**Background**
We are an integrator of laboratory automation. Our customers' technicians pipette, dilute and weigh liquid samples by hand before analysis. We need a modular benchtop sample processor that does this unattended. We fit each one to one customer's site, so the arrangement of the work surface differs from order to order. We expect to place 30 a year.

**Goals**
- Process at least 160 vials in a 14-hour night, with a fresh pipette tip for each.
- Hold at least 20 reagent bottles of 100 mL.
- Weigh each vial to within 2 mg while the machine is working.
- Let one person load it from the front, and run it from a touch screen on the machine or over the network.
- Let us change one area of the work surface without rebuilding the rest.

**Constraints**
- Labware: flat-bottomed vials 27 mm across and 36 mm high, up to 30 g filled; 100 mL bottles 56 mm across with GL45 necks; 0.5 mL tips, 96 mm long, in 8 x 12 wafers at 9 mm pitch; diluent from a 2 L GL45 bottle.
- Bench space: 1,800 mm wide and 1,000 mm deep with the cover shut, screen and diluent bottle included. The cover may swing out over the bench's front edge.
- Wall cupboards hang 1,300 mm above the bench; the cover must open fully under them.
- Mass without labware: 200 kg at most.
- Supplies: 230 V, 16 A; Ethernet; compressed air at 6 bar through G1/4.
- Liquids: water-based samples of pH 4 to 9, and alcohol for rinsing. A spilled 100 mL bottle must not reach the electrics.
- Indoor laboratory, 15 to 30 °C. Safety to IEC 61010-1: nobody may reach moving parts under power.
- Build cost: EUR 45,000 at most, with assembly.

**Design reasoning**

**What a night's work asks for**

160 vials in 14 hours leaves 315 s for each. That is slow, so small motors will do. Reach matters more: tips, bottles, balance, vials and waste must all lie on one deck. Four trays of 6 x 8 hold 192 vials, two wafers hold 192 tips, and a 4 x 6 rack holds 24 bottles. The tools then work from x = -570 mm at the waste chute to +497 mm at the last vial column, and over about 480 mm of depth. The heaviest load is not a vial but the push that seats a tip, which I set at 100 N.

**Two cantilever arms, not one jointed arm**

A SCARA behind the middle of the deck, at y = 716 mm, would need √(533² + 640²) = 833 mm of reach to the far corner. That is a full-size industrial robot for a 30 g vial. A bridge gantry needs a front rail, across the loading opening. I choose cantilever arms on rails at the rear.

One arm with both tools would need a second lift, because a 96 mm tip hangs far below the gripper's fingers. So there are two arms, a pipettor on the left and a gripper on the right, each with X, Y and Z.

Giving each arm its own lane could let them pass, one beam over the other. It adds an axis, an adapter and a column: 66 + 12 + 76 = 154 mm. The machine is 859 mm deep over handle and rear screws, so that makes 1,013 mm, over the limit. Both X axes therefore lie one above the other on a 12 mm aluminium wall under the rear of the deck. The arms cannot pass, and the controller keeps them apart.

**Seating a tip at arm's length**

The front tips lie at y = 200 mm and the X guides at about 650 mm. Seating gives 100 N x 0.45 m = 45 N m, with no credit for the arm's weight. The two guide rails stand 43 mm apart with two blocks each: 45 / 0.043 / 2 = about 520 N a block. Size 12 blocks carry a few kilonewtons.

The beam's spine is a 10 x 56 mm aluminium bar. Alone, over 457 mm, it bends 100 x 457³ / (3 x 70,000 x 146,000) = 0.3 mm, and the steel Y rail bolted to it reduces that. Its stress stays below 15 MPa. The lift's single block takes 52 N m over its 60 mm length, about 860 N at each end. That is the joint to confirm against the slide's moment rating.

**Drives**

- X: a 1.4 N m stepper on a belt pulley with 90 mm a turn gives 1.4 x 2π / 0.09 = 98 N at standstill; I rate it at 60 N. An arm of about 12 kg (estimated) then gains 5 m/s² and reaches 800 mm/s in 0.16 s.
- Z: 0.5 N m on a 6 mm lead gives about 520 N before losses; I rate it at 220 N. The beam weighs about 67 N (estimated), so the drive adds about 33 N to seat a tip; its push is limited to 40 N. A ball screw runs back, so each lift has a 0.4 N m brake, worth about 420 N.
- Y: the same motor size on an 8 mm lead, rated at 130 N, through a 1:1 mitre gearbox so that the motor hangs below the beam.

Belts and closed-loop steppers serve the cost aim; servos would buy speed that the night does not need.

**Holding a tip and a vial**

The tip stops on a shoulder and an O-ring holds it with about 20 N (to be tested), so hard seating cannot wedge it. A 12 mm air cylinder at 6 bar gives 68 N before its return spring, and pushes it off.

Springs close the gripper with 30 N a jaw. Its four fingers bear at 45°, so the pads press with 85 N in all. Friction of 0.3 holds 25 N, against 0.3 N of vial. The vial stays held when the air is dumped.

**A balance below a busy deck**

The weigh module reads 0.1 mg up to 220 g. It stands on a 20 mm steel slab on four rubber mounts. Its 64 mm pan sits in an 80 mm opening. A foam ring between spill cup and cell keeps the cooling fans' air off the pan. It also links the cell softly to the deck, so weighing while an arm moves must be tried.

**Spills and mains**

Electrics and pumps fill the base, so the deck is its lid. Foam closes the seams and the front and side edges, locator holes are blind, and a 60 mm splash wall guards the slot where the columns run. The cup under the balance's pan drains into the waste bin. Sheet walls round the bin keep a hand from the wiring when it is drawn out. The dosing head, the tip cone and the drain are 316 stainless steel.

**A hood under cupboards**

A full-depth hood hinged at the rear would stand 724 + 800 = 1,524 mm high when open. Hinged at y = 364 mm, it reaches 1,163 mm. The price is that the rear trays are drawn out from under a fixed roof.

Two 220 N gas struts act 43 mm from the hinge when shut, giving 19 N m against about 32 N m of weight (estimated). The hood stays down and lifts with about 30 N. Open, their lever is 62 mm and they hold it up, with 27 N m against about 18 N m of weight (estimated). One alone gives only 14 N m, so if the other lost its gas the hood would come down on whoever is loading. The left strut therefore has a locking sleeve on its rod. When the hood is fully open, a spring tips the sleeve's free end onto the end of the strut's tube; to shut the hood, the sleeve is pressed back in line. With both struts empty it carries 18 / 0.062 = 290 N, and it is bought for 500 N.

The sleeve is 20 mm thick, the tube 15 mm. With the strut's axis 9 mm from the hood's slanting bar, which is enough for the tube, the sleeve would foul the bar by 1 mm. Both struts therefore stand 15 mm from it. That leaves the sleeve 5 mm, of which it needs up to about 3 mm to tip.

The hood switch and stop button stop the pumps, dump the air and brake the axes at once. X stops from full speed in about 0.12 s, which takes 12 x 0.8 / 0.12 = 80 N of the drive's 95 N peak; a contactor cuts the motor supply after 0.3 s.

**Made thirty a year**

No mould or casting pattern pays at this volume. The rounded corner posts of base and hood need extrusion dies.

- Frame: 40 x 40 slotted aluminium profile, sawn and drilled in jigs.
- Floor, panels, trays and beam covers: 5052 sheet, laser cut, bent where needed.
- Deck: five 10 mm 6061 plates, routed, so that one area can change for a customer. In steel of the same thickness the deck would weigh 60 kg instead of 21 and take the machine to about 219 kg.
- Columns, adapters, saddles: 6061, milled, set by pins.
- Panes: 4 mm polycarbonate, routed. Warmed by 15 K, they outgrow the frame by 0.4 mm at the outer screws, so the holes have at least 0.75 mm to spare all round.
- Locators, tip holders, drip tray: milled acetal.

Axes, slides, motors, gripper, pumps, weigh module and electrics are bought, except for a small circuit board that switches the air valves.

**Leads and hoses**

Each arm has three energy chains: one along the rear bottom rail for X, one hanging for the lift, one in the beam for Y. The two X chains share a lane with their bends apart. Between lift chain and beam the bundle climbs in the open. The pipette's line is full of system liquid, so only the tip holds air.

**Building and service**

Floor, bottom rails and posts come first, then electrics, pumps and balance while everything is open. The top rails, the wall with both X axes and the deck plates follow. Each arm is built on the bench, lowered behind the wall, and screwed and pinned to its carriage. Roof, panels and hood close the machine. The carriage pins have a thread to draw them out, so an arm can come off and return to its place, once the hood, the roof frame and the rear panel are off. Panels unscrew from outside.

**Check against the brief**

- 160 vials, each with a fresh tip: met, 192 of both.
- 14-hour night: to be tested. Ten full strokes of X, Y and Z take about 47 s of the 315 s; dosing and settling are unproven.
- 20 bottles: met, 24.
- Weighing to 2 mg: to be tested. There is no draught shield round the pan; if air from the arms shifts the reading, one must be added.
- Front loading: met for vials, tips and reagent bottles. The diluent bottle stands at the right end, and the waste bin is drawn out at the left. These two stay open: the buyer must say whether access at the ends will do, or they must move.
- Touch screen, network: met, by the 9.7 inch tablet and the Ethernet socket.
- Changing one area: met, by single deck plates. The splash wall comes off first, and the tip plate before the bottle plate, which its tip holders overhang, and the bottle plate before the balance plate, to free the spill cup's hose.
- Labware: met. Vials stand in 27.8 mm holes, bottles in 57 mm, tips at 9 mm pitch, and the 136 mm diluent bottle in a 138 mm ring.
- Bench space: met, 1,610 x 859 mm over stop button, screen clip, handle and screws.
- Under 1,300 mm: met, 1,163 mm.
- 200 kg: met at an estimated 180 kg; weigh the first machine.
- Supplies: met; about 750 W estimated, of 230 x 16 = 3,680 W, with an RJ45 socket and a 6 bar regulator behind the G1/4 inlet.
- 15 to 30 °C: not shown. The base's inside temperature in a 30 °C room has to be worked out.
- Liquids, and the 100 mL spill: to be tested. First the gap between each end of the splash wall and the side pane must be closed: it is 12 mm wide at the kerb's foot and 42 mm above the kerb. The fan nearer the front also needs a shield, as a spill can run down the right end onto it ahead of the kerb. Alcohol crazes acrylic, so the diluent bottle's holder needs another plastic.
- IEC 61010-1: to be tested. The hood locks open, but nothing locks it shut, and the motors keep power for 0.3 s after it opens. Work out whether a hand can reach a moving arm in that time; if so, the hood needs a guard lock.
- EUR 45,000: not costed; parts and assembly must be priced before release. Steppers, bought axes, flat plates and the lack of moulds serve it.

Two limits remain. The arms cannot pass, and the pipettor stops at x = 310 mm, so the gripper must bring it vials from the right-hand trays.

design.py (build123d, millimetres) builds the pieces and their assembly, and ends with product, the parts list, where each made piece names the folder of its shop programs. Its other words: bodies: what moves as one, the first standing still; joins: how the copies of a body hold; joints: a tree, each at 0 in the pose drawn; stops: copies that meet at the end of a range; loops: pins that close a linkage; couples: gears, screws, belts and cables; cables: drawn only; order: each copy with the way it comes from, and how far; show: about six seconds of the product at work; beside: lies by the product; carries: the load of its use; yearly: how many are made in a year; spec: the ratings, loads, sizes and flows of such a product; drives: what moves each axis; tools: tool points with their payload; tolerances: datums, sizes and fits that matter, by piece. Part 1 of 6:

FILE: design.py
"""A pipetting arm and a gripper arm over one deck, under a hinged hood."""

import math
from collections import defaultdict, namedtuple
from contextlib import contextmanager
from functools import cache

from build123d import *


UP, DOWN, RIGHT, LEFT, BACK, FRONT = (Vector(v) for v in ((0, 0, 1), (0, 0, -1), (1, 0, 0), (-1, 0, 0), (0, 1, 0), (0, -1, 0)))
SIDES = (-1, 1)
CUT = Mode.SUBTRACT
ON_BASE = (Align.CENTER, Align.CENTER, Align.MIN)

# Base. The origin is the middle of the front panel's face, on the bench
WIDTH, DEPTH, DECK_Z = 1370, 800, 265
FOOT_L, FOOT_W, FOOT_H = 50, 40, 15
FOOT_XS = (-585, 52, 585)
PLATE_T, PANEL_T, PANE_T = 5, 3, 4
CORNER, CORNER_R = 35, 30  # what shows of a corner post, and its rounding
RAIL, BAR = 40, 20  # slotted profiles: 40 x 40 with slot 8, 20 x 20 with slot 5
Slot = namedtuple("Slot", "gap lip room shoulder floor deep core")
SLOT_8, SLOT_5 = Slot(8.2, 3, 20, 7.5, 11, 12, 5), Slot(5.2, 1.8, 11, 4, 4.8, 6.6, 3.3)
HALF = WIDTH / 2
POST = PANEL_T + RAIL
INNER_X, RAIL_X = HALF - POST, HALF - POST + RAIL / 2
FRONT_Y, REAR_Y = POST - RAIL / 2, DEPTH - POST + RAIL / 2
FLOOR_Z, RIM_Z = FOOT_H + PLATE_T, DECK_Z - PLATE_T
LOW_Z, HIGH_Z = FLOOR_Z + RAIL / 2, RIM_Z - RAIL / 2
LONG_SCREW_XS, END_SCREW_YS, PLATE_SCREW_YS = (-600, -300, 0, 300, 600), (100, 400, 700), (85, 715)
START_AT, STOP_AT = (-600, 82), (80, 185)  # start button (x, z) on the front, stop button (y, z) on the left end
FAN, FAN_HOLES, FAN_YS, FAN_Z = 120, 105, (220, 350), 132
INLET_AT, NETWORK_AT, AIR_AT = (375, 175), (505, 175), (505, 110)  # (y, z) on the left end
INLET_W, INLET_H, INLET_DEEP, INLET_SCREWS, INLET_BOOT = 34, 68, 60, 44, 22  # the body of an IEC 60320 C20 module, and the room behind it in its boot
BOOT_T, BOOT_GRIP = 2, 0.9  # the boot is stretched over the module by so much a side, and a tie keeps it on
VENT_AT, VENT_PITCH = (410, 105), 10
FLOOR_VENT_AT, FLOOR_VENT_W, FLOOR_VENT_L, FLOOR_VENTS = (-310, 240), 6, 95, 26  # the fans blow in, and their air leaves here, clear of the mains units
BIN_L, BIN_W, BIN_H, BIN_Y = 185, 200, 135, 220
SHELF_L, SHELF_W, SHELF_FOOT, SHELF_T = 120, 100, 20, 2  # under the bin
BAY_L, BAY_W, BAY_H, BAY_FOOT, BAY_T = BIN_L + 11, BIN_W + 46, 234, 18, 1.5  # the walls round the bin end 1 under the deck
BAY_TONGUE_ZS = (RAIL + 2, RIM_Z - RAIL - FLOOR_Z - 2)  # they reach the panel between the end rails
BAY_EARTH_AT, BAY_LEAD_Z = (-520, 90), 238  # in its rear wall: (x, z) of the earth stud, and the height of the hood switch's grommet
RUNNER_L, RUNNER_T, RUNNER_PLAY, RUNNER_SCREWS = BAY_L - 6, 3, 1, 140  # over the bin's two rims, so that it cannot tip as it is drawn out
PANEL_EARTHS = {"Left panel": (560, 150), "Right panel": (520, 150), "Front panel": (-420, 140), "Rear panel": (600, 180)}  # flush studs
TABLET_LEAD_AT, DILUENT_HOLE_AT = (125, 150), (470, 205)  # (y, z) on the right end

# Deck
DECK_T, DECK_REAR, SEAM = 10, 660, 0.4
DECK_GAP, DECK_SEAL_T = 2, 3  # foam between the plates and round them keeps spills off the electrics
DECK_FRONT = POST + DECK_GAP
SEAL_LENGTHS = {"Deck seal": DECK_REAR - DECK_FRONT, "Front deck seal": 2 * INNER_X}
DECK_SEAMS = (-INNER_X, -483, -187, 93, 536, INNER_X)
DECK_NAMES = ("Tip deck", "Bottle deck", "Balance deck", "Tray deck", "End deck")
DECK_SCREW_XS = ((-600, -520), (-400, -270), (-150, 55), (200, 430), (560, 605))
BEARER = 30
WALL_Y, WALL_T = 588, 12  # the wall that carries the X axes
BEARER_YS = (POST + BEARER / 2, WALL_Y - BEARER / 2)
WALL_SCREW_XS = (-480, -240, 0, 240, 480)
WINDOW_X, WINDOW_Z = 550, 150  # the two cable windows in that wall
SPLASH_H, SPLASH_FOOT, SPLASH_T = 60, 20, 3
SPLASH_SCREW_XS = (-590, -340, -45, 310, 590)
BALANCE_AT, RING_D, RING_BORE, RING_T, RING_SCREW_R = (-36, 182), 170, 80, 4, 75
CUP_D, CUP_H, CUP_FLAT, CUP_SCREW_R = 128, 40, 62, 56  # the spill cup hangs under the ring
TROUGH_D, TROUGH_DEEP, STANDPIPE_D, STANDPIPE_BORE, STANDPIPE_DROP = 90, 25, 42, 36, 4  # its standpipe reaches up inside the pan's skirt
CUP_PORT_Z, SPILL_Z = DECK_Z - RING_T - TROUGH_DEEP + 3, 212  # its hose falls from the one to the other, and ends over the bin
SLEEVE_FREE = 36  # a foam ring, squeezed to 26 between cup and weigh cell, keeps the fans' air off the pan
PAN_D, PAN_Z, NEST_D, NEST_H, NEST_DEEP = 64, 264, 38, 54, 16
SLAB_L, SLAB_W, SLAB_T, DAMPER_H, CELL_H = 180, 230, 20, 25, 130
DAMPER_THREAD = 6  # the depth of the blind steel bush in each end of a rubber mount
COLLAR_D, PAN_T, PAN_SKIRT, PAN_STOP = 30, 3, 6, 1.5  # the cell's collar reaches up under the pan's skirt: a labyrinth, and the overload stop
SCANNER_AT, WINDOW_L, WINDOW_W, WINDOW_R, WINDOW_LEDGE, GLASS_T = (-45, 397), 40, 80, 5, 3, RING_T
READER_AT = (598, 495)
CHUTE_AT, DRAIN_AT, CHUTE_D, CHUTE_SEAT, CHUTE_BORE, CHUTE_H, DRAIN_H = (-570, 155), (-550, 461), 42.4, 40, 36, 81, 107  # DN 32 pipe
CHUTE_BELOW = DECK_T + 15
FUNNEL_SPIGOT, FUNNEL_RIM, FUNNEL_CONE, FUNNEL_L, BARB_D, BARB_BORE, BARB_L = 3, 4, 10, 28, 8, 5, 14  # under the drain tube, for a 7 mm hose
WASTE_AT = (DRAIN_AT[1], 165)  # (y, z) of that hose's outlet on the left end
LOCATOR_L, LOCATOR_T, LOCATOR_H, LOCATOR_LEAD, LOCATOR_INSET, LOCATOR_PLAY, LOCATOR_SCREWS, LOCATOR_GRIP = 26, 11, 18, 1.5, 24, 0.25, 14, 7

# Trays, racks and what stands in them
Rack = namedtuple("Rack", "length width columns rows pitch_x pitch_y hole base_t spacer_d spacer_h screw posts")
TRAY = Rack(185, 255, 6, 8, 30, 31, 27.8, 4, 8, 14.5, 3, [(x, y) for x in (-60, 60) for y in (-93, 93)])
RACK = Rack(255, 380, 4, 6, 63, 63, 57, 5, 10, 33.5, 4, [(x, y) for x in (-120, 120) for y in (-182, -63, 63, 182)] + [(0, -182), (0, 182)])
RACK_TOP_T, RACK_FRONT = 2, 57.5
KEY_HOLE = 10  # in each base, over a post on the deck: turned round, a tray or the rack does not seat
TRAY_XS, RACK_X = (204.5, 421.5), -327
TRAY_YS = (RACK_FRONT + TRAY.width / 2, RACK_FRONT + 1.5 * TRAY.width + LOCATOR_T + 2 * LOCATOR_PLAY)
RACK_Y = RACK_FRONT + RACK.width / 2
VIAL_D, VIAL_H, BOTTLE_D, BOTTLE_H = 27, 36, 56, 100
TIP_BOX_L, TIP_BOX_W, TIP_BOX_H, TIP_BOX_TOP, TIP_ROOM_L, TIP_ROOM_W = 116, 92, 52, 10, 108, 72
TIP_BOX_X, TIP_BOX_YS, TIP_POST_D, TIP_POST_H, TIP_POST_SPANS = -517, (232, 340), 12, 30, (50, 80)
TIP_PITCH, TIP_COLUMNS, TIP_ROWS, WAFER_T = 9, 12, 8, 3  # the microplate grid, ANSI SLAS 4
TIP_HOLE, PEG_D, PEG_L, PEG_PLAY, PEGS_AT = 6.5, 3, 4, 0.1, ((-45, -41), (45, 41))  # the wafer's two pegs locate it on its holder
TIP_L, TIP_HEAD, TIP_FILL = 96, 22, 12  # so much of the syringe's stroke fills a tip
TIP_MOUTH, TIP_SOCKET, TIP_TAPER = 5.6, 10, 0.03  # the socket's depth, and what its radius loses a mm
CLIP_L, CLIP_H, CLIP_T, CLIP_PITCH = 76, 22, 1.5, 15

# Roof frame and hood
ROOF_Z, LEAN, LEAN_Y = 717, 21, 208  # top of the frames; angle and front foot edge of the leaning posts
SLOPE = math.tan(math.radians(LEAN))
HINGE_Y, HINGE_Z, HINGE_L, HINGE_T, HINGE_XS, HINGE_PITCH = 364, 724, 56, 5, (-605, 0, 605), 36
ROOF_Y, HOOD_REAR = HINGE_Y + 2, HINGE_Y - 2
HOOD_Z, HOOD_SETBACK, HOOD_OPEN = DECK_Z + 2, 12, 93
HOOD_X = HALF - PANE_T - BAR / 2
PANE_BLOCK_Z, PANE_BLOCK_LOW_Z, PANE_BLOCK_L = 495, 295, 22
KERB_Y, KERB_L, KERB_FOOT, KERB_H, KERB_T = 509, 494, 30, 20, 4  # on the rim, along each side pane's lower edge
KERB_FOOT_SPAN, KERB_PANE_PITCH, KERB_PANE_Z = 340, 230, DECK_Z + 13
LIGHT_L, LIGHT_W, LIGHT_T, LED_H, LED_PITCH, LEDS, LIGHT_SCREW_XS = 1250, 16, 6.5, 1.5, 33.3, 36, (-600, 0, 600)  # under the hinge beam
ROOF_SCREW_YS, ROOF_SCREW_XS = (430, 700), (-450, -150, 150, 450)
STRUT_X, STRUT_BLOCK_Z, STRUT_NOSE, STRUT_HOOD_Z, STRUT_HOOD_NOSE, STUD_L = 646, 637, 52, 528, 15, 10
STRUT_LOCK_D, STRUT_LOCK_BORE = 20, 17  # the left strut's locking sleeve, which passes the hood's stay with 5 to spare
STRUT_BLOCK_T, STRUT_BLOCK_STEP, HOOD_BLOCK_T, HOOD_BLOCK_FOOT, HOOD_BLOCK_SCREWS = 14, 6, 24, 7, 36
HANDLE_SPAN, BUMPER_X = 150, 450
SWITCH_X, SWITCH_Z, SWITCH_L, SWITCH_W, SWITCH_T, SWITCH_SCREWS = -653, 329, 36, 26, 10, 22  # on the front face of the left leaning post
ACTUATOR_H = 30
SWITCH_LEAD_AT, LIGHT_LEAD_AT = (12 - INNER_X, LEAN_Y + 2), (INNER_X - 12, LEAN_Y + 56)  # where their leads pass the deck

# Tablet and diluent bottle on the right end
TABLET_W, TABLET_H, TABLET_T, TABLET_AT, TABLET_TILT, TABLET_YAW = 170, 240, 7.5, (790, 122, 268), 27, -6
MOUNT_AT, MOUNT_SCREW_R = (127, 200), 22
DILUENT_AT, DILUENT_D, DILUENT_H, HOLDER_Z, HOLDER_W, HOLDER_T, HOLDER_ANGLE_T = (770, 520), 136, 260, 50, 160, 8, 4

# X axes: toothed belt, one above the other on the axis wall
X_STROKE, X_CARRIAGE, X_END, X_HIGH, X_FACE = 900, 100, 60, 70, 66
X_DEEP, X_END_DEEP, X_BACK_WALL, X_FRONT_WALL = 44, 64, 14, 5
X_BUFFER, X_BUFFER_W, X_BUFFER_H = 20, 10, 60  # each stops an arm from full speed in 7; the column then still has 10 to the frame
GUIDE_SPAN = 43  # two rails with two blocks each take the arm's overhang, and the belt runs between them
X_SPAN = X_STROKE + X_CARRIAGE + 2 * X_BUFFER
X_PULLEY, X_PULLEY_Y, X_PULLEY_R, X_FEED, X_FLANGE = (X_SPAN + X_END) / 2, 36, 13.75, 90, 60
BELT_W, BELT_T = 15, 2.5
BELT_Z = -BELT_W / 2
X_FIXINGS, X_FIXING_HOLE = [(x, z) for x in (-420, 0, 420) for z in (-24, 24)], 6  # for M5: wide, as the holes lie far apart
CARRIAGE_HOLES = [(x, z) for x in (-42, 42) for z in (-22, 22)]
AXIS_Y = WALL_Y + WALL_T
ADAPTER_Y, ADAPTER_T, ADAPTER_TOP = AXIS_Y + X_FACE, 12, 262

# Ball-screw slides: a U-shaped steel rail whose block is also the nut
Slide = namedtuple("Slide", "width height wall floor axis block_w block_l screw lead holes")
SIZE_33, SIZE_26 = Slide(60, 33, 23, 7, 18, 37, 60, 10, 6, 30), Slide(50, 26, 18, 6, 15, 31, 50, 8, 8, 22)
SLIDE_BUFFER, SLIDE_END, SLIDE_HEAD, HOUSING_L, HOUSING_EARS = 3, 10, 14, 36, 50
LANTERN = SLIDE_HEAD + HOUSING_L  # from the rail's end to the motor's face
LIFT_SENSOR_OFF, Y_SENSOR_OFF, X_SENSOR_X, X_SENSOR_Z = 12.5, 11.2, X_BUFFER + 10 - X_SPAN / 2, 11.5  # home sensors: beside the screws; in the belt axes' faces
NEMA17, NEMA17_HOLES, NEMA17_PILOT = 42, 31, 22  # NEMA 17 flange
NEMA23, NEMA23_HOLES, NEMA23_PILOT = 57, 47.14, 38.1  # NEMA 23 flange

# Arms. "Out" is measured from the beam's face toward its column; the two arms are mirror images
Arm = namedtuple("Arm", "name number side face top front tool_y lift_top lift carriage_x axis_x axis_z chain_x loop_y loop_z")
PIPETTOR = Arm("Pipettor", 1, -1, -548, 637, 15, 567, 445, (-170, 10), -480, -50, 105, -532, 707, 292)
GRIPPER = Arm("Gripper", 2, 1, -106, 481, 25, 182, 393, (-80, 20), -84, 60, 183, -21, 738, 194)
BEAM_W, BEAM_H, BEAM_REAR, COVER_T = 80, 60, 750, 1.5
COVER_SCREW_YS, COVER_RELIEF, COVER_SEAM = (90, 350, 610), 0.8, 0.2
SPINE_OUT, SPINE_T, SPINE_H, SPINE_FRONT = -3, 10, 56, 30
BEAM_MID = COVER_T + SPINE_H / 2  # below the beam's top
COVER_SCREW_OUT = SPINE_OUT - SPINE_T / 2 - 1
Y_TRAVEL, Y_MOTOR_Y, Y_MOTOR_DROP = (72, 612), 702, 70
Y_RAIL_YS = (70, 205, 340, 475, 610)
LIFT_T, LIFT_FRONT, STOP_FRONT = 15, 693, 657
LIFT_SCREW_YS, STOP_SCREW_YS, ROOT_SCREW_SPAN = (706, 722, 738), (665, 684), 34
COLUMN_Y, COLUMN_W, COLUMN_DEEP, COLUMN_WEB, COLUMN_ZS = 716, 76, 37, 12, (175, 393)
COLUMN_SCREW_ZS, COLUMN_FOOT_ZS, COLUMN_ROOM = (373, 345, 317, 235), (185, 250), SIZE_33.width + 1
COLUMN_PIN_ZS, GROOVE_W, GROOVE_DEEP = (200, 235), 10, 3  # two pins set it plumb; the groove under the slide takes the home sensor's lead
SADDLE_T, SADDLE_L, SADDLE_DROP, SADDLE_SCREW_SPAN, SADDLE_PIN_SPAN = 8, 44, 65, 16, 34
LIFT_OUT = SPINE_OUT + LIFT_T
SLIDE_OUT = LIFT_OUT + SIZE_33.height
Y_BASE_OUT = SPINE_OUT - SPINE_T
SADDLE_OUT = Y_BASE_OUT - SIZE_26.height - SADDLE_T / 2

# Energy chains. Each is fixed near the middle of its stroke, and its leads are tied in its two ends
Chain = namedtuple("Chain", "width height room_w room_h floor radius end screws strand")
X_CHAIN, Y_CHAIN = Chain(28, 21, 20, 15, 3, 38, 32, 19, 4.5), Chain(16, 15, 10, 10, 3.5, 18, 20, 10, 3.2)
LIFT_CHAIN = Chain(27, 15, 20, 10, 2.5, 38, 30, 20, 3.2)  # hangs between the lift plate and a bracket on the adapter; the two arms' chains hang one behind the other
CHAIN_SPARE = 2  # of straight run, at the end of the stroke
CHAIN_Z = FLOOR_Z + RAIL + 2 * X_CHAIN.radius  # both X chains lie on the rear bottom rail with their bends apart, and their moving ends stand at this height
CHAIN_T, CHAIN_FLANGE, CHAIN_SCREW_Z, CHAIN_SCREW_SPAN = 3, 42, 168, 16  # their brackets
CHAIN_REACH = REAR_Y + X_CHAIN.width / 2 - ADAPTER_Y - ADAPTER_T
LOOP_NEAR_OUT = SPINE_OUT - LIFT_CHAIN.height / 2  # the lift chain's moving run
LOOP_FAR_OUT = LOOP_NEAR_OUT - 2 * LIFT_CHAIN.radius  # its fixed run
LOOP_SEAT_OUT, LOOP_FLANGE, LOOP_SCREW_IN, LOOP_OVERHANG = LOOP_FAR_OUT + LIFT_CHAIN.height / 2, 24, 15, 4  # its bracket, from the face that bears the fixed end
DUCT_XS, DUCT_W, DUCT_H = (110, 500), 16, 40  # keeps the leads to both X chains out of the lift motors' way
DUCT_Y = REAR_Y - RAIL / 2 - DUCT_W / 2
LANE_OUT, LANE_Z = -66.5, -COVER_T - SPINE_H  # the Y chain lies on a floor under the spine; heights count from the beam's top
BEAM_FLOOR_Y, BEAM_FLOOR_L, BEAM_FLOOR_OUTS, BEAM_FLOOR_LIP = COVER_SCREW_YS[1], 642, (-4, -78), 12
BEAM_SLOT_L, BEAM_SLOT_OUTS = 610, (-37, -57)  # the saddle and the tool's leads hang through it
PERCH_Z, PERCH_LEG, PERCH_SCREW_Z, PERCH_SCREW_SPAN = LANE_Z + 2 * Y_CHAIN.radius, 15.5, -32, 12  # the saddle's bracket for the Y chain's moving end
PERCH_REACH = SADDLE_OUT - SADDLE_T / 2 - LANE_OUT + Y_CHAIN.width / 2

# Dosing head, from the middle of the saddle's foot
TIP_X, HEAD_H, HEAD_W, HEAD_NOSE, HEAD_ROOT, EJECTOR_Y, EJECT_STROKE = -65, 20, 26, 12, 14, -25, 10
CONE_L, CONE_STUD, CONE_FLATS, CONE_RELIEF, CONE_GUIDE = 36, 9, 9, 2, 6.4
NOSE_PLAY, NOSE_LEAD, SEAL_DEEP, SEAL_ROOT, SEAL_GROOVE = 0.1, 1, 5, 3.7, 1.3  # the cone's nose in the tip, with an O-ring 3.5 x 1 that is squeezed by a fifth
SLEEVE_L, SLEEVE_NOSE, FORK_T, FORK_BORE, FORK_Z = 13.5, 7.5, 3, 9, -37
SLEEVE_GROOVE = SLEEVE_NOSE + FORK_T + 0.1  # for an E-clip, DIN 6799 size 8

# Gripper head, from the middle of the saddle's foot
GRIP_X = BALANCE_AT[0] - GRIPPER.face - SADDLE_OUT
CARRIER_T, GRIP_H, BASE_JAW_H, JAW_T = 8, 20, 6, 4
JAW_SHUT, JAW_STROKE = -2, 4  # from the grip on a vial: the vial, not the stop, ends the closing stroke
FINGER_D, FINGER_L, PAD_D, PAD_L = 6, 18, 8, 12
FINGER_AT = round(((VIAL_D + PAD_D) / 2 - 0.2) * math.cos(math.radians(45)), 1)  # the pads give 0.2
NEEDLE_Y, NEEDLE_XS, NEEDLE_POST_X, NEEDLE_TOP = -46, (150, 165), 107, 41
NOZZLE_H, NOZZLE_PORT, DILUENT_TUBE = 29, 8, 1.6  # each tube is held and sealed in its nozzle's port by a nut with a ferrule
TUBE_CLIP_AT, TUBE_CLIP_SCREW, TUBE_CLIP_T = (6, 30), 9, 1  # on the needle bracket's front, from the middle of its foot
GUARD_STROKE, GUARD_T, GUARD_L, GUARD_W, GUARD_FLOOR = 18, 8, 50, 22, 3

# Inside the base
POWER_RAIL_AT, DRIVE_RAIL_AT, DIN_L, DIN_H = (-270, 450), (370, 230), 400, 7.5  # 35 mm rail, EN 60715
POWER_ROW = (("Breaker", -160), ("Logic supply", -105), ("Motor supply", -35), ("Contactor", 30), ("Safety relay", 68), ("Switched terminals", 100), ("Terminal block", 150))
DRIVE_ROW = (("Network switch", -172), ("Controller", -98), ("USB supply", -35))
DRIVE_XS = (-10, 26, 62, 98, 134, 170)
REGULATOR_AT, MANIFOLD_AT, SYRINGE_AT, PUMP_AT, BOARD_AT = (-35, 505), (215, 480), (345, 480), (450, 480), (70, 480)
DRIP_AT, DRIP_L, DRIP_W, DRIP_H, DRIP_FLOOR, DRIP_END, DRIP_WALL = (397.5, 480), 215, 86, 25, 15, 14, 4  # the tray that both pumps stand in
PUMP_Z = FLOOR_Z + DRIP_FLOOR
BOARD_L, BOARD_W, BOARD_T, BOARD_HOLES = 110, 70, 1.6, (100, 60)
BOARD_PLUGS = {"supply": (-36, -27), "signals": (-8, -27), "valves": (-8, 27)}
SYRINGE_STROKE, MAIN_EARTH = 30, (-560, 368)  # the stud in the floor plate that takes the incoming earth and nothing else
EARTHS = {"supplies": (-300, 365), "left": (-620, 520), "right": (610, 540), "front": (-420, 110), "bay": (BAY_EARTH_AT[0], 390)}  # earth screws in the floor plate

# Screws
PITCH = {3: 0.5, 4: 0.7, 5: 0.8, 6: 1, 8: 1.25}
CLEARANCE = {3: 3.4, 4: 4.5, 5: 5.5, 6: 6.6, 8: 9}
HEAD_BORE = {3: 6, 4: 8, 5: 10, 6: 11}
PANE_CLEARANCE = {4: 5.5, 6: 8}  # polycarbonate grows more than the frame
WASHERS, DOWEL_D, DOWEL_L, DOWEL_IN = {4: (4.3, 9, 0.8), 6: (6.4, 12, 1.6)}, 4, 14, 6
PULL_D, PULL_L, PULL_THREAD = 6, 20, 4  # pins that are drawn out by a thread in their end, ISO 8735
PIN_PRESS = 0.02  # the seat that keeps an m6 pin is reamed so much under size
LAND_PLAY, PULL_LAND_PLAY = 0.02, 0.04  # a diamond pin's two lands are so much under size
CAP, BUTTON, SUNK = "ISO4762", "ISO7380", "ISO10642"
SCREW_NAMES, LOCKED = {CAP: "Cap screw", BUTTON: "Button screw", SUNK: "Countersunk screw"}, ", thread lock"
ScrewHole = namedtuple("ScrewHole", "kind at way d depth size")
HOLES = defaultdict(list)  # each piece's screw holes in its own coordinates, laid out by the assembly plan below


# ---------------------------------------------------------------- features

def block(x0, x1, y0, y1, z0, z1, mode=Mode.ADD):
    with Locations(((x0 + x1) / 2, (y0 + y1) / 2, (z0 + z1) / 2)):
        Box(abs(x1 - x0), abs(y1 - y0), abs(z1 - z0), mode=mode)


def rod(d, start, way, length, mode=Mode.ADD):
    with Locations(Plane(origin=start, z_dir=way)):
        Cylinder(d / 2, length, align=ON_BASE, mode=mode)


def taper(d0, d1, start, way, length, mode=Mode.ADD):
    with Locations(Plane(origin=start, z_dir=way)):
        Cone(d0 / 2, d1 / 2, length, align=ON_BASE, mode=mode)


def outline(points, plane=Plane.XY):
    with BuildSketch(plane) as sketch:
        with BuildLine():
            Polyline(*points, close=True)
        make_face()
    return sketch.sketch


def rounded(length, width, radius, at=(0, 0, 0)):
    with BuildSketch(Plane(origin=at)) as sketch:
        RectangleRounded(length, width, radius)
    return sketch.sketch


def grid(columns, rows, pitch_x, pitch_y):
    return [((i - (columns - 1) / 2) * pitch_x, (j - (rows - 1) / 2) * pitch_y) for j in range(rows) for i in range(columns)]


def square(span, other=None):
    return grid(2, 2, span, other or span)


def circle_of(radius, count, first=90):
    return [(radius * math.cos(a), radius * math.sin(a)) for a in (math.radians(first + 360 * k / count) for k in range(count))]


def screw_holes(piece):
    """Clearance holes, counterbores, countersinks and tapped holes for all screws that meet this piece."""
    for hole in HOLES[piece]:
        if hole.kind == "countersink":
            taper(hole.d, hole.size, hole.at, hole.way, hole.depth, CUT)
        else:
            rod(hole.d, hole.at, hole.way, hole.depth, CUT)
        if hole.kind == "tap drill":
            taper(hole.d, 0, hole.at + hole.way * hole.depth, hole.way, 0.3 * hole.d, CUT)


def turned(profile):
    """A round piece from its half section, (radius, z) by (radius, z)."""
    with BuildPart() as piece:
        revolve(outline(profile, Plane.XZ), Axis.Z)
    return piece.part


def lean_y(z):
    """The front face of the leaning posts at height z."""
    return LEAN_Y + (z - DECK_Z) * SLOPE


ALONG, BEHIND = Vector(0, SLOPE, 1).normalized(), Vector(0, 1, -SLOPE).normalized()


def on_lean(x, z, size=RAIL, ahead=0):
    """The middle of a leaning post, or of a hood stay so far ahead of it, at height z."""
    return Vector(x, lean_y(z) + size / 2 / BEHIND.Y - ahead, z)


STRUT_FRAME = tuple(on_lean(0, STRUT_BLOCK_Z) - BEHIND * STRUT_NOSE)[1:]  # ball centres (y, z)
STRUT_HOOD = (CORNER + BAR + STRUT_HOOD_NOSE, STRUT_HOOD_Z)


# ---------------------------------------------------------------- extruded sections

def t_slot(slot):
    """A T-slot that opens at y = 0 and runs down into the metal."""
    half = [(slot.gap / 2, 1), (slot.gap / 2, -slot.lip), (slot.room / 2, -slot.lip), (slot.room / 2, -slot.shoulder), (slot.floor / 2, -slot.deep)]
    return outline(half + [(-x, y) for x, y in reversed(half)])


@cache
def rail_section(faces=(0, 90, 180, 270)):
    """40 x 40, slot 8. With fewer slots it has a solid web in place of the core bore."""
    with BuildSketch() as section:
        RectangleRounded(RAIL, RAIL, 2)
        with Locations(*[Rot(0, 0, a) * Pos(0, RAIL / 2) for a in faces]):
            add(t_slot(SLOT_8), mode=CUT)
        with Locations(*square(RAIL - 10)):
            Rectangle(6, 6, mode=CUT)
        if len(faces) == 4:
            Circle(SLOT_8.core / 2, mode=CUT)
    return section.sketch


@cache
def bar_section(cells=1):
    """20 x 20 or 40 x 20, slot 5."""
    centres = grid(cells, 1, BAR, 0)
    with BuildSketch() as section:
        RectangleRounded(cells * BAR, BAR, 1)
        faces = [Pos(x, 0) * Rot(0, 0, a) * Pos(0, BAR / 2) for x, _ in centres for a in (0, 180)]
        with Locations(*faces, *[Rot(0, 0, a) * Pos(0, cells * BAR / 2) for a in (90, 270)]):
            add(t_slot(SLOT_5), mode=CUT)
        with Locations(*centres):
            Circle(SLOT_5.core / 2, mode=CUT)
        if cells == 2:
            half = [(2.5, 8), (2.5, 5), (6, 1.5), (6, -1.5), (2.5, -5), (2.5, -8)]
            add(outline(half + [(-x, y) for x, y in reversed(half)]), mode=CUT)
    return section.sketch


@cache
def stay_section():
    """20 x 20 with a slot 5 in each side, and a solid web for the slanting end screws."""
    with BuildSketch() as section:
        RectangleRounded(BAR, BAR, 1)
        with Locations(*[Rot(0, 0, a) * Pos(0, BAR / 2) for a in (90, 270)]):
            add(t_slot(SLOT_5), mode=CUT)
    return section.sketch


@cache
def post_section():
    """The base's corner post about its core, rounded toward -x -y, with rebates for the panels."""
    outer, inner = RAIL / 2 - POST, RAIL / 2
    with BuildSketch() as section:
        with Locations((outer, outer)):
            Rectangle(POST, POST, align=Align.MIN)
        fillet(section.vertices().sort_by_distance((outer, outer))[0], CORNER_R)
        with Locations((outer + CORNER + 5, outer - 5 + PANEL_T), (outer - 5 + PANEL_T, outer + CORNER + 5)):
            Rectangle(10, 10, mode=CUT)
        with Locations(Pos(0, inner), Rot(0, 0, -90) * Pos(0, inner)):
            add(t_slot(SLOT_8), mode=CUT)
        add(outline([(-19, 4), (-17, -5), (-12, -12), (-5, -17), (4, -19), (4, -9), (-4, -8), (-8, -4), (-9, 4)]), mode=CUT)
        with Locations((15, 15)):
            Rectangle(6, 6, mode=CUT)
        Circle(SLOT_8.core / 2, mode=CUT)
    return section.sketch


@cache
def hood_post_section():
    """The hood's corner post from its outer corner, notched for the corner brackets."""
    notch = PANE_T + BAR
    with BuildSketch() as section:
        Rectangle(CORNER, CORNER, align=Align.MIN)
        fillet(section.vertices().sort_by_distance((0, 0))[0], CORNER_R)
        with Locations((notch, notch)):
            Rectangle(CORNER, CORNER, align=Align.MIN, mode=CUT)
        add(outline([(6, 20), (11, 11), (20, 6), (20, 20)]), mode=CUT)
    return section.sketch


@cache
def solid_section(size):
    with BuildSketch() as section:
        Rectangle(size, size)
    return section.sketch


@cache
def angle_section(foot, upright, wall):
    return outline([(0, 0), (foot, 0), (foot, wall), (wall, wall), (wall, upright), (0, upright)])


# Each sawn piece: its section, its length along z, and the angle of its two parallel mitres
HOOD_INSIDE = ROOF_Z - HOOD_Z - 2 * BAR
SAWN = {
    "Long rail": (rail_section, (), 2 * INNER_X, 0),
    "Cross rail": (rail_section, (), 2 * INNER_X, 0),
    "Bottom end rail": (rail_section, (), DEPTH - 2 * POST, 0),
    "Left top rail": (rail_section, (), DEPTH - 2 * POST, 0),
    "Right top rail": (rail_section, (), DEPTH - 2 * POST, 0),
    "Left roof rail": (rail_section, (), DEPTH - POST - ROOF_Y, 0),
    "Right roof rail": (rail_section, (), DEPTH - POST - ROOF_Y, 0),
    **dict.fromkeys(("Left leaning post", "Right leaning post"), (rail_section, ((90, 270),), (ROOF_Z - RAIL - DECK_Z) / ALONG.Z, LEAN)),
    "Front post": (post_section, (), RIM_Z - FLOOR_Z, 0),
    "Rear post": (post_section, (), ROOF_Z - FLOOR_Z, 0),
    "Front bearer": (solid_section, (BEARER,), 2 * INNER_X, 0),
    "Rear bearer": (solid_section, (BEARER,), 2 * INNER_X, 0),
    "Splash wall": (angle_section, (SPLASH_FOOT, SPLASH_H, SPLASH_T), 2 * INNER_X - 4, 0),
    "Holder angle": (angle_section, (15, 25, HOLDER_ANGLE_T), HOLDER_W - 10, 0),
    "Hood sill": (bar_section, (), WIDTH - 2 * CORNER, 0),
    "Hood header": (bar_section, (), WIDTH - 2 * CORNER, 0),
    "Hood hinge rail": (bar_section, (2,), 2 * HOOD_X - BAR, 0),
    "Hood upright": (bar_section, (), HOOD_INSIDE, 0),
    "Left hood top bar": (bar_section, (), HOOD_REAR - CORNER, 0),
    "Right hood top bar": (bar_section, (), HOOD_REAR - CORNER, 0),
    "Hood bottom bar": (bar_section, (), round(lean_y(HOOD_Z + BAR)) - HOOD_SETBACK - CORNER, 0),
    "Hood stay": (stay_section, (), HOOD_INSIDE / ALONG.Z, LEAN),
    "Hood post": (hood_post_section, (), ROOF_Z - HOOD_Z, 0),
    "Bin runner": (angle_section, (30, 20, RUNNER_T), RUNNER_L, 0),
    "Pane kerb": (angle_section, (KERB_FOOT, KERB_H, KERB_T), KERB_L, 0),
}


@cache
def make_profile(name):
    section, sizes, length, mitre = SAWN[name]
    with BuildPart() as profile:
        extrude(section(*sizes), amount=length / 2 + (RAIL if mitre else 0), both=True, dir=UP)
        if mitre:
            split(bisect_by=Plane(Pos(0, 0, -length / 2) * Rot(mitre, 0, 0)), keep=Keep.TOP)
            split(bisect_by=Plane(Pos(0, 0, length / 2) * Rot(mitre, 0, 0)), keep=Keep.BOTTOM)
        screw_holes(name)
    return profile.part


# ---------------------------------------------------------------- plates, panels and panes

def plan_outline():
    """The base seen from above, set back where the panels lie."""
    with BuildSketch() as plan:
        RectangleRounded(WIDTH, DEPTH, CORNER_R)
        with Locations((0, -DEPTH / 2), (0, DEPTH / 2)):
            Rectangle(WIDTH - 2 * CORNER, 2 * PANEL_T, mode=CUT)
        with Locations((-HALF, 0), (HALF, 0)):
            Rectangle(2 * PANEL_T, DEPTH - 2 * CORNER, mode=CUT)
    return plan.sketch


@cache
def make_floor_plate():
    with BuildPart() as plate:
        extrude(plan_outline(), amount=PLATE_T)
        with BuildSketch():
            with Locations((FLOOR_VENT_AT[0], FLOOR_VENT_AT[1] - DEPTH / 2)):
                with GridLocations(2 * FLOOR_VENT_W, FLOOR_VENT_L + 10, FLOOR_VENTS, 2):
                    SlotOverall(FLOOR_VENT_L, FLOOR_VENT_W, rotation=90)
        extrude(amount=PLATE_T, mode=CUT)
        screw_holes("Floor plate")
    return plate.part


@cache
def make_rim():
    with BuildPart() as rim:
        extrude(plan_outline(), amount=PLATE_T)
        block(-INNER_X, INNER_X, POST - DEPTH / 2, DEPTH / 2 - POST, 0, PLATE_T, CUT)
        block(-HALF, HALF, DEPTH / 2 - POST - SEAM, DEPTH / 2, 0, PLATE_T, CUT)  # it ends at the rear posts
        screw_holes("Rim")
    return rim.part


@cache
def make_rear_rim():
    with BuildPart() as rim:
        Box(2 * INNER_X - SEAM, RAIL, PLATE_T, align=ON_BASE)
        screw_holes("Rear rim")
    return rim.part


@cache
def make_foot():
    with BuildPart() as foot:
        extrude(rounded(FOOT_L, FOOT_W, 2), amount=FOOT_H)
        screw_holes("Foot")
    return foot.part


def panel_blank(length):
    """A base panel, drawn with its height as y. End panels are drawn with the product's y as x."""
    with BuildSketch() as blank:
        with Locations((0, (FOOT_H + DECK_Z) / 2)):
            Rectangle(length - 3 * SEAM, DECK_Z - FOOT_H)
    return blank.sketch


def on_end(y, z):
    return (y - DEPTH / 2, z, 0)


@cache
def make_front_panel():
    with BuildPart() as panel:
        extrude(panel_blank(WIDTH - 2 * CORNER), amount=PANEL_T)
        rod(16.3, (*START_AT, 0), UP, PANEL_T, CUT)
        screw_holes("Front panel")
    return panel.part


@cache
def make_rear_panel():
    with BuildPart() as panel:
        extrude(panel_blank(WIDTH - 2 * CORNER), amount=PANEL_T)
        screw_holes("Rear panel")
    return panel.part


@cache
def make_left_panel():
    with BuildPart() as panel:
        extrude(panel_blank(DEPTH - 2 * CORNER), amount=PANEL_T)
        for at, d in ((STOP_AT, 22.4), (NETWORK_AT, 22.4), (AIR_AT, 16.3), (WASTE_AT, 16.3)):  # 22 and 16 mm panel holes, IEC 60947-5-1
            rod(d, on_end(*at), UP, PANEL_T, CUT)
        extrude(rounded(INLET_W + 1, INLET_H + 1, 2, on_end(*INLET_AT)), amount=PANEL_T, mode=CUT)
        extrude(rounded(BIN_W + 2, BIN_H + 2, 1, on_end(BIN_Y, LOW_Z + RAIL / 2 + BIN_H / 2)), amount=PANEL_T, mode=CUT)
        with BuildSketch():
            with Locations(on_end(*VENT_AT)):
                with GridLocations(VENT_PITCH, 0, 11, 1):
                    SlotOverall(56, 5, rotation=90)
        extrude(amount=PANEL_T, mode=CUT)
        screw_holes("Left panel")
    return panel.part


@cache
def make_right_panel():
    with BuildPart() as panel:
        extrude(panel_blank(DEPTH - 2 * CORNER), amount=PANEL_T)
        for y in FAN_YS:
            rod(FAN - 6, on_end(y, FAN_Z), UP, PANEL_T, CUT)
        for at in (TABLET_LEAD_AT, DILUENT_HOLE_AT):
            rod(9, on_end(*at), UP, PANEL_T, CUT)
        screw_holes("Right panel")
    return panel.part


@cache
def make_axis_wall():
    with BuildPart() as wall:
        extrude(rounded(2 * INNER_X - 24, DECK_Z - DECK_T - FLOOR_Z - 1, 3, (0, (DECK_Z - DECK_T + FLOOR_Z) / 2, 0)), amount=WALL_T)
        for x in (-210, 210):
            extrude(rounded(260, 130, 20, (x, 144, 0)), amount=WALL_T, mode=CUT)
        for side in SIDES:
            extrude(rounded(60, 116, 12, (side * WINDOW_X, WINDOW_Z, 0)), amount=WALL_T, mode=CUT)
        screw_holes("Axis wall")
    return wall.part


def deck_middle(name):
    k = DECK_NAMES.index(name)
    return Vector((DECK_SEAMS[k] + DECK_SEAMS[k + 1]) / 2, (DECK_FRONT + DECK_REAR) / 2, DECK_Z)


@cache
def make_deck(name):
    """One of the five deck plates, with its top face at z = 0."""
    k, middle = DECK_NAMES.index(name), deck_middle(name)
    here = lambda x, y: (x - middle.X, y - middle.Y, 0)
    left, right = (x + way * (DECK_GAP if abs(x) == INNER_X else DECK_GAP / 2) for x, way in zip(DECK_SEAMS[k:], (1, -1)))
    with BuildPart() as deck:
        extrude(rounded(right - left, DECK_REAR - DECK_FRONT, 1, here((left + right) / 2, middle.Y)), amount=-DECK_T)
        if name == "Tip deck":
            for at in (CHUTE_AT, DRAIN_AT):
                rod(CHUTE_SEAT, here(*at), DOWN, DECK_T, CUT)
            rod(9, here(*SWITCH_LEAD_AT), DOWN, DECK_T, CUT)  # for the hood switch's lead
        if name == "Balance deck":
            rod(RING_D + 5, here(*BALANCE_AT), DOWN, RING_T, CUT)
            rod(RING_D - 40, here(*BALANCE_AT), DOWN, DECK_T, CUT)
            extrude(rounded(WINDOW_L, WINDOW_W, WINDOW_R, here(*SCANNER_AT)), amount=-GLASS_T, mode=CUT)
            extrude(rounded(WINDOW_L - 2 * WINDOW_LEDGE, WINDOW_W - 2 * WINDOW_LEDGE, WINDOW_R, here(*SCANNER_AT)), amount=-DECK_T, mode=CUT)
        if name == "End deck":
            rod(18, here(*READER_AT), DOWN, DECK_T, CUT)  # for the reader's plugs
            rod(9, here(*LIGHT_LEAD_AT), DOWN, DECK_T, CUT)  # for the light's lead
        screw_holes(name)
    return deck.part


@cache
def make_upright_pane(name):
    """The hood's front pane and the pale rear wall."""
    bottom = HOOD_Z if name == "Front pane" else DECK_Z
    with BuildPart() as pane:
        block(CORNER - HALF + SEAM, HALF - CORNER - SEAM, bottom, ROOF_Z, 0, PANE_T)
        screw_holes(name)
    return pane.part


@cache
def make_side_pane():
    rear = DEPTH - CORNER - SEAM
    with BuildPart() as pane:
        extrude(outline([(LEAN_Y, DECK_Z), (rear, DECK_Z), (rear, ROOF_Z), (ROOF_Y, ROOF_Z), (ROOF_Y, ROOF_Z - RAIL)]), amount=PANE_T, dir=UP)
        screw_holes("Side pane")
    return pane.part


@cache
def make_hood_side_pane():
    front, knee = CORNER + SEAM, ROOF_Z - RAIL
    with BuildPart() as pane:
        extrude(outline([(front, HOOD_Z), (LEAN_Y - 3, HOOD_Z), (HOOD_REAR, knee), (HOOD_REAR, ROOF_Z), (front, ROOF_Z)]), amount=PANE_T, dir=UP)
        screw_holes("Hood side pane")
    return pane.part


@cache
def make_top_pane(name):
    """The roof and the hood's top, from the edge along the hinges to the two round corners."""
    depth = HOOD_REAR if name == "Hood top pane" else DEPTH - ROOF_Y
    with BuildPart() as pane:
        with BuildSketch() as plan:
            Rectangle(WIDTH, depth, align=(Align.CENTER, Align.MIN))
            fillet(plan.vertices().group_by(Axis.Y)[-1], CORNER_R)
            with Locations(*[(x, 0) for x in HINGE_XS]):
                RectangleRounded(HINGE_L + 6, 2 * RAIL, 4, mode=CUT)
        extrude(amount=PANE_T)
        screw_holes(name)
    return pane.part


@cache
def make_backing_plate():
    with BuildPart() as plate:
        extrude(rounded(60, 48, 4, (0, -6, 0)), amount=PLATE_T)
        screw_holes("Backing plate")
    return plate.part


@cache
def make_bottle_holder():
    with BuildPart() as holder:
        reach = DILUENT_AT[0] - HALF
        extrude(rounded(reach + HOLDER_W / 2, HOLDER_W, 6, ((HOLDER_W / 2 - reach) / 2, 0, 0)), amount=HOLDER_T)
        rod(DILUENT_D + 2, (0, 0, 0), UP, HOLDER_T, CUT)
        screw_holes("Bottle holder")
    return holder.part


def folded(points, t, radius):
    """The section of a bent sheet whose middle line runs through the points."""
    with BuildSketch() as section:
        with BuildLine():
            FilletPolyline(*points, radius=radius + t / 2)
            offset(amount=t / 2, side=Side.BOTH, kind=Kind.ARC)
        make_face()
        for end, before in ((points[0], points[1]), (points[-1], points[-2])):
            with Locations(Pos(*end) * Rot(0, 0, math.degrees(math.atan2(end[1] - before[1], end[0] - before[0])))):
                Rectangle(t, 1.2 * t, align=(Align.MIN, Align.CENTER), mode=CUT)
    return section.sketch


@cache
def make_bin_shelf():
    t = SHELF_T
    half = [(SHELF_W / 2, RAIL - t / 2), (SHELF_W / 2, t / 2), (SHELF_W / 2 + SHELF_FOOT, t / 2)]
    with BuildPart() as shelf:
        extrude(folded([(-x, y) for x, y in reversed(half)] + half, t, t), amount=SHELF_L / 2, both=True, dir=UP)
        screw_holes("Bin shelf")
    return shelf.part


@cache
def make_bin_bay():
    """Three walls from floor to deck that keep a hand from the mains wiring while the bin is out; drawn from the middle of the back wall's foot."""
    t, half, short = BAY_T, BAY_W / 2, BAY_L - RAIL
    bend, gap = 2 * t, COVER_RELIEF
    with BuildPart() as bay:
        walls = folded([(-BAY_L, t / 2 - half), (-t / 2, t / 2 - half), (-t / 2, half - t / 2), (-BAY_L, half - t / 2)], t, t)
        extrude(Plane.XY.offset(bend + gap) * walls, amount=BAY_H - bend - gap, dir=UP)
        extrude(Plane.XZ * folded([(-BAY_FOOT, t / 2), (-t / 2, t / 2), (-t / 2, 4 * bend)], t, t), amount=half - bend - gap, both=True, dir=BACK)
        for side in SIDES:
            block(-short, -bend - gap, side * (half - t), side * half, 0, bend + gap)
        for z0, z1 in ((0, BAY_TONGUE_ZS[0]), (BAY_TONGUE_ZS[1], BAY_H)):
            block(-BAY_L, -short, -half, half, z0, z1, CUT)
        screw_holes("Bin bay")
    return bay.part


@cache
def make_frame_strut_block():
    """Lies along the leaning post's slot and holds the strut's ball stud ahead of it."""
    with BuildPart() as bracket:
        extrude(outline([(-12, -26), (12, -26), (12, 26), (-12, 26), (-STRUT_NOSE - 9, 9), (-STRUT_NOSE - 9, -9)]), amount=STRUT_BLOCK_T, dir=UP)
        fillet(bracket.edges().filter_by(Axis.Z), 3)
        block(-STRUT_NOSE - 10, 16 - STRUT_NOSE, -26, 26, 0, STRUT_BLOCK_STEP, CUT)  # room for the strut's socket
        screw_holes("Frame strut block")
    return bracket.part


@cache
def make_hood_strut_block():
    """Stands on the rear face of the hood's upright, with the ball stud in the side of its nose."""
    half = [(0, HOOD_BLOCK_SCREWS / 2 + 7), (HOOD_BLOCK_FOOT, HOOD_BLOCK_SCREWS / 2 + 7), (HOOD_BLOCK_FOOT, 8), (STRUT_HOOD_NOSE + 9, 8)]
    with BuildPart() as bracket:
        extrude(outline(half + [(x, -y) for x, y in reversed(half)]), amount=HOOD_BLOCK_T, dir=UP)
        fillet([bracket.edges().filter_by(Axis.Z).sort_by_distance((HOOD_BLOCK_FOOT, side * 8, 0))[0] for side in SIDES], 5.5)
        fillet(bracket.edges().filter_by(Axis.Z).group_by(Axis.X)[-1], 4)
        screw_holes("Hood strut block")
    return bracket.part


# ---------------------------------------------------------------- on the deck

@cache
def make_locator():
    with BuildPart() as locator:
        extrude(rounded(LOCATOR_L, LOCATOR_T, 2), amount=LOCATOR_H)
        chamfer(locator.edges().group_by(Axis.Z)[-1], LOCATOR_LEAD)
        screw_holes("Locator")
    return locator.part


def places_in(rack):
    return grid(rack.columns, rack.rows, rack.pitch_x, rack.pitch_y)


def key_y(rack):
    """The key stands between the two rear rows."""
    return (rack.rows / 2 - 1) * rack.pitch_y


@cache
def make_rack_plate(name):
    """The base or the perforated top of a vial tray or of the bottle rack."""
    rack, top = TRAY if name.startswith("Tray") else RACK, name.endswith("top")
    with BuildPart() as plate:
        with BuildSketch():
            RectangleRounded(rack.length, rack.width, 3)
            with Locations(*(places_in(rack) if top else [(0, key_y(rack))])):
                Circle((rack.hole if top else KEY_HOLE) / 2, mode=CUT)
        extrude(amount=RACK_TOP_T if top else rack.base_t)
        screw_holes(name)
    return plate.part


@cache
def make_spacer(d, height, screw):
    with BuildPart() as spacer:
        Cylinder(d / 2, height, align=ON_BASE)
        chamfer(spacer.edges().filter_by(GeomType.CIRCLE), 0.3)
        rod(CLEARANCE[screw], (0, 0, 0), UP, height, CUT)
    return spacer.part


@cache
def make_tip_holder():
    """Open below. Its drilled top bears the wafer all over when a tip is seated."""
    with BuildPart() as holder:
        extrude(rounded(TIP_BOX_L, TIP_BOX_W, 2), amount=TIP_BOX_H)
        extrude(rounded(TIP_ROOM_L, TIP_ROOM_W, 7.5), amount=TIP_BOX_H - TIP_BOX_TOP, mode=CUT)
        with BuildSketch(Plane.XY.offset(TIP_BOX_H)):
            with GridLocations(TIP_PITCH, TIP_PITCH, TIP_COLUMNS, TIP_ROWS):
                Circle(TIP_HOLE / 2)
        extrude(amount=-TIP_BOX_TOP, mode=CUT)
        for xy in PEGS_AT:
            rod(PEG_D + PEG_PLAY, (*xy, TIP_BOX_H), DOWN, PEG_L + 1, CUT)
        screw_holes("Tip holder")
    return holder.part


@cache
def make_tip_clip():
    with BuildPart() as clip:
        with BuildSketch():
            RectangleRounded(CLIP_L, CLIP_H, 1.5)
            with Locations((0, CLIP_H / 2)):
                RectangleRounded(24, 14, 3, mode=CUT)
        extrude(amount=CLIP_T)
        screw_holes("Tip clip")
    return clip.part


@cache
def make_chute(height):
    """A tube that stands on its shoulder in the deck: the chute for used tips, and the drain for purged liquid."""
    bore, seat, outer = CHUTE_BORE / 2, CHUTE_SEAT / 2 - 0.1, CHUTE_D / 2
    below = -CHUTE_BELOW
    return turned([(bore, below), (seat - 0.5, below), (seat, below + 0.5), (seat, 0), (outer, 0), (outer, height - 1), (outer - 1, height), (bore, height)])


@cache
def make_drain_funnel():
    """Drawn from the drain tube's lower end: spigot, rim for the weld, cone and hose barb."""
    rim, spigot, barb, bore = CHUTE_SEAT / 2 - 0.1, CHUTE_BORE / 2 - 0.1, BARB_D / 2, BARB_BORE / 2
    mouth = spigot - 0.9
    return turned([(bore, -FUNNEL_L), (barb - 0.7, -FUNNEL_L), (barb, 3 - FUNNEL_L), (barb, 4 - FUNNEL_L), (barb - 0.4, 4 - FUNNEL_L), (barb - 0.4, BARB_L - 2 - FUNNEL_L),
                   (barb, BARB_L - 2 - FUNNEL_L), (barb, -FUNNEL_RIM - FUNNEL_CONE), (rim, -FUNNEL_RIM), (rim, 0), (spigot, 0), (spigot, FUNNEL_SPIGOT), (mouth, FUNNEL_SPIGOT),
                   (bore, FUNNEL_SPIGOT - 0.6 * (mouth - bore))])


@cache
def make_drip_tray():
    with BuildPart() as tray:
        extrude(rounded(DRIP_L, DRIP_W, 3), amount=DRIP_H)
        extrude(rounded(DRIP_L - 2 * DRIP_END, DRIP_W - 2 * DRIP_WALL, 8, (0, 0, DRIP_FLOOR)), amount=DRIP_H, mode=CUT)
        screw_holes("Drip tray")
    return tray.part


@cache
def make_draught_ring():
    with BuildPart() as ring:
        Cylinder(RING_D / 2, RING_T, align=ON_BASE)
        rod(RING_BORE, (0, 0, 0), UP, RING_T, CUT)
        screw_holes("Draught ring")
    return ring.part

@cache
def make_spill_cup():
    """Catches what runs off the pan or over the ring's edge, and touches nothing that is weighed; drawn from its top."""
    with BuildPart() as cup:
        rod(CUP_D, (0, 0, 0), DOWN, CUP_H)
        block(-CUP_D, -CUP_FLAT, -CUP_D / 2, CUP_D / 2, -CUP_H, 0, CUT)  # the hose barb's seat
        rod(TROUGH_D, (0, 0, 0), DOWN, TROUGH_DEEP, CUT)
        rod(STANDPIPE_D, (0, 0, -STANDPIPE_DROP), DOWN, TROUGH_DEEP)
        rod(STANDPIPE_BORE, (0, 0, 0), DOWN, CUP_H, CUT)
        screw_holes("Spill cup")
    return cup.part


@cache
def make_nest():
    bore, outer, floor = VIAL_D / 2 + 0.5, NEST_D / 2, NEST_H - NEST_DEEP
    return turned([(6, 0), (outer - 0.5, 0), (outer, 0.5), (outer, NEST_H - 0.5), (outer - 0.5, NEST_H), (bore + 2, NEST_H), (bore, NEST_H - 2), (bore, floor), (6, floor)])


@cache
def make_balance_slab():
    with BuildPart() as slab:
        extrude(rounded(SLAB_L, SLAB_W, 10), amount=SLAB_T)
        screw_holes("Balance slab")
    return slab.part


@cache
def make_valve_board():
    with BuildPart() as board:
        Box(BOARD_L, BOARD_W, BOARD_T, align=ON_BASE)
        for x, y in square(*BOARD_HOLES):
            rod(3.2, (x, y, 0), UP, BOARD_T, CUT)
    return board.part


# ---------------------------------------------------------------- the arms

def across(arm, out):
    """The x of a plane that lies so far out from the beam's face."""
    return arm.face + arm.side * out


def lift_block_z(arm):
    return arm.lift_top - SLIDE_END - SLIDE_BUFFER - SIZE_33.block_l / 2 - arm.lift[1]


def lift_chain_z(arm):
    """The lift chain's moving end is flush with the lift plate's lower edge."""
    return lift_block_z(arm) - SIZE_33.block_l / 2 + LIFT_CHAIN.end / 2


@cache
def make_adapter(arm):
    """Joins the X carriage, the column and both chain brackets; drawn from the carriage's middle, with height as y."""
    outer, inner = (across(arm, out) - arm.carriage_x for out in (SLIDE_OUT + COLUMN_WEB, LOOP_SEAT_OUT + LOOP_OVERHANG))
    left, right = min(outer, inner), max(X_CARRIAGE / 2, arm.chain_x - arm.carriage_x + X_CHAIN.end / 2)
    bottom, top = 6 - X_HIGH / 2, max(ADAPTER_TOP, arm.loop_z + LIFT_CHAIN.end / 2) - arm.axis_z
    step = [(right, X_HIGH / 2), (inner, X_HIGH / 2), (inner, top)] if arm is PIPETTOR else [(right, top)]  # the lower carriage runs in under the upper one
    with BuildPart() as plate:
        extrude(outline([(left, bottom), (right, bottom), *step, (left, top)]), amount=ADAPTER_T, dir=UP)
        fillet(plate.edges().filter_by(Axis.Z), 5.5)
        screw_holes(f"{arm.name} adapter")
    return plate.part


@cache
def make_column():
    """The channel round the lift slide, lying on its back."""
    half = (COLUMN_ZS[1] - COLUMN_ZS[0]) / 2
    with BuildPart() as column:
        Box(2 * half, COLUMN_W, COLUMN_DEEP, align=ON_BASE)
        block(-half, half, -COLUMN_ROOM / 2, COLUMN_ROOM / 2, COLUMN_WEB, COLUMN_DEEP, CUT)
        block(-half, half, -GROOVE_W / 2, GROOVE_W / 2, COLUMN_WEB - GROOVE_DEEP, COLUMN_WEB, CUT)
        screw_holes("Column")
    return column.part


@cache
def make_lift_plate(arm):
    """Drawn down from its top edge along -x."""
    with BuildPart() as plate:
        block(lift_block_z(arm) - SIZE_33.block_l / 2 - arm.top, 0, (LIFT_FRONT - BEAM_REAR) / 2, (BEAM_REAR - LIFT_FRONT) / 2, 0, LIFT_T)
        screw_holes(f"{arm.name} lift plate")
    return plate.part


@cache
def make_stop_block():
    """Butts against the lift plate's edge and sets the beam square."""
    with BuildPart() as stop:
        Box(2 * BEAM_MID, LIFT_FRONT - STOP_FRONT, LIFT_T, align=ON_BASE)
        screw_holes("Stop block")
    return stop.part


@cache
def make_spine():
    with BuildPart() as spine:
        Box(BEAM_REAR - SPINE_FRONT, SPINE_H, SPINE_T, align=ON_BASE)
        screw_holes("Spine")
    return spine.part


@cache
def make_beam_cover(arm):
    """Top, two sides and the front end from one blank; drawn from the middle of its top front edge."""
    t, half, length = COVER_T, BEAM_W / 2, BEAM_REAR - arm.front
    bend, gap = 2 * t, COVER_RELIEF
    with BuildPart() as cover:
        sides = folded([(t / 2 - half, -BEAM_H), (t / 2 - half, -t / 2), (half - t / 2, -t / 2), (half - t / 2, -BEAM_H)], t, t)
        extrude(Plane.XZ.offset(-bend - gap) * sides, amount=length - bend - gap, dir=BACK)
        end = folded([(t / 2, -BEAM_H), (t / 2, -t / 2), (4 * bend, -t / 2)], t, t)
        extrude(Plane.YZ * end, amount=half - bend - gap, both=True, dir=RIGHT)
        block(t + COVER_SEAM - half, half - t - COVER_SEAM, 0, t, -BEAM_H, -bend - gap)  # below the bends the flanges close the corners
        for side in SIDES:
            block(side * (half - t), side * half, 0, bend + gap, -BEAM_H, -bend - gap)
        block(arm.side * (half - bend - gap), arm.side * half, STOP_FRONT - 1 - arm.front, length, -BEAM_H, 0, CUT)
        screw_holes(f"{arm.name} beam cover")
    return cover.part


@cache
def make_saddle():
    """Drawn from the middle of the slide's block, with height as y."""
    with BuildPart() as saddle:
        block(-SADDLE_L / 2, SADDLE_L / 2, BEAM_MID - SADDLE_DROP, 18, -SADDLE_T / 2, SADDLE_T / 2)
        screw_holes("Saddle")
    return saddle.part


@cache
def make_chain_bracket():
    """From the adapter back to the X chain's moving end; drawn from the corner, with height as y."""
    t = CHAIN_T
    with BuildPart() as bracket:
        extrude(folded([(t / 2, CHAIN_FLANGE), (t / 2, -t / 2), (CHAIN_REACH, -t / 2)], t, t), amount=X_CHAIN.end / 2, both=True, dir=UP)
        screw_holes("Chain bracket")
    return bracket.part


@cache
def make_lift_chain_bracket(arm):
    """From the adapter back to the lift chain's fixed end; drawn from the corner, with out as y."""
    t, reach = CHAIN_T, arm.loop_y + LIFT_CHAIN.width / 2 - ADAPTER_Y - ADAPTER_T
    with BuildPart() as bracket:
        extrude(folded([(t / 2, LOOP_FLANGE - t), (t / 2, -t / 2), (reach, -t / 2)], t, t), amount=LIFT_CHAIN.end / 2, both=True, dir=UP)
        screw_holes(f"{arm.name} lift chain bracket")
    return bracket.part


@cache
def make_saddle_bracket():
    """From the saddle's face to the Y chain's moving end; drawn from the corner, with height as y."""
    t = COVER_T
    with BuildPart() as bracket:
        extrude(folded([(t / 2, -PERCH_LEG), (t / 2, -t / 2), (PERCH_REACH, -t / 2)], t, t), amount=Y_CHAIN.end / 2, both=True, dir=UP)
        screw_holes("Saddle bracket")
    return bracket.part


def beam_slot():
    return rounded(BEAM_SLOT_OUTS[0] - BEAM_SLOT_OUTS[1], BEAM_SLOT_L, 3, (-sum(BEAM_SLOT_OUTS) / 2, 0, 0))


@cache
def make_beam_floor():
    """Shuts the beam below and carries the Y chain; drawn with out as -x and height as y, and alike at both ends."""
    t, (inner, outer) = COVER_T, BEAM_FLOOR_OUTS
    with BuildPart() as floor:
        extrude(folded([(-inner, -t / 2), (-outer - t / 2, -t / 2), (-outer - t / 2, BEAM_FLOOR_LIP - t)], t, t), amount=BEAM_FLOOR_L / 2, both=True, dir=UP)
        extrude(Plane.XZ * beam_slot(), amount=t, mode=CUT)
        screw_holes("Beam floor")
    return floor.part


@cache
def make_dosing_head():
    """Its root is as wide as the saddle, for the two pins."""
    half = [(TIP_X - HEAD_NOSE, HEAD_W / 2), (-HEAD_ROOT / 2, HEAD_W / 2), (-HEAD_ROOT / 2, SADDLE_L / 2), (HEAD_ROOT / 2, SADDLE_L / 2)]
    with BuildPart() as head:
        extrude(outline(half + [(x, -y) for x, y in reversed(half)]), amount=HEAD_H, dir=DOWN)
        corners = head.edges().filter_by(Axis.Z)
        inside = [corners.sort_by_distance((-HEAD_ROOT / 2, side * HEAD_W / 2, 0))[0] for side in SIDES]
        fillet([edge for edge in corners if edge not in inside], 2)
        fillet([head.edges().filter_by(Axis.Z).sort_by_distance(edge.center())[0] for edge in inside], 5.5)
        screw_holes("Dosing head")  # the cone's and the fitting's holes cross, and are the system liquid's passage
    return head.part
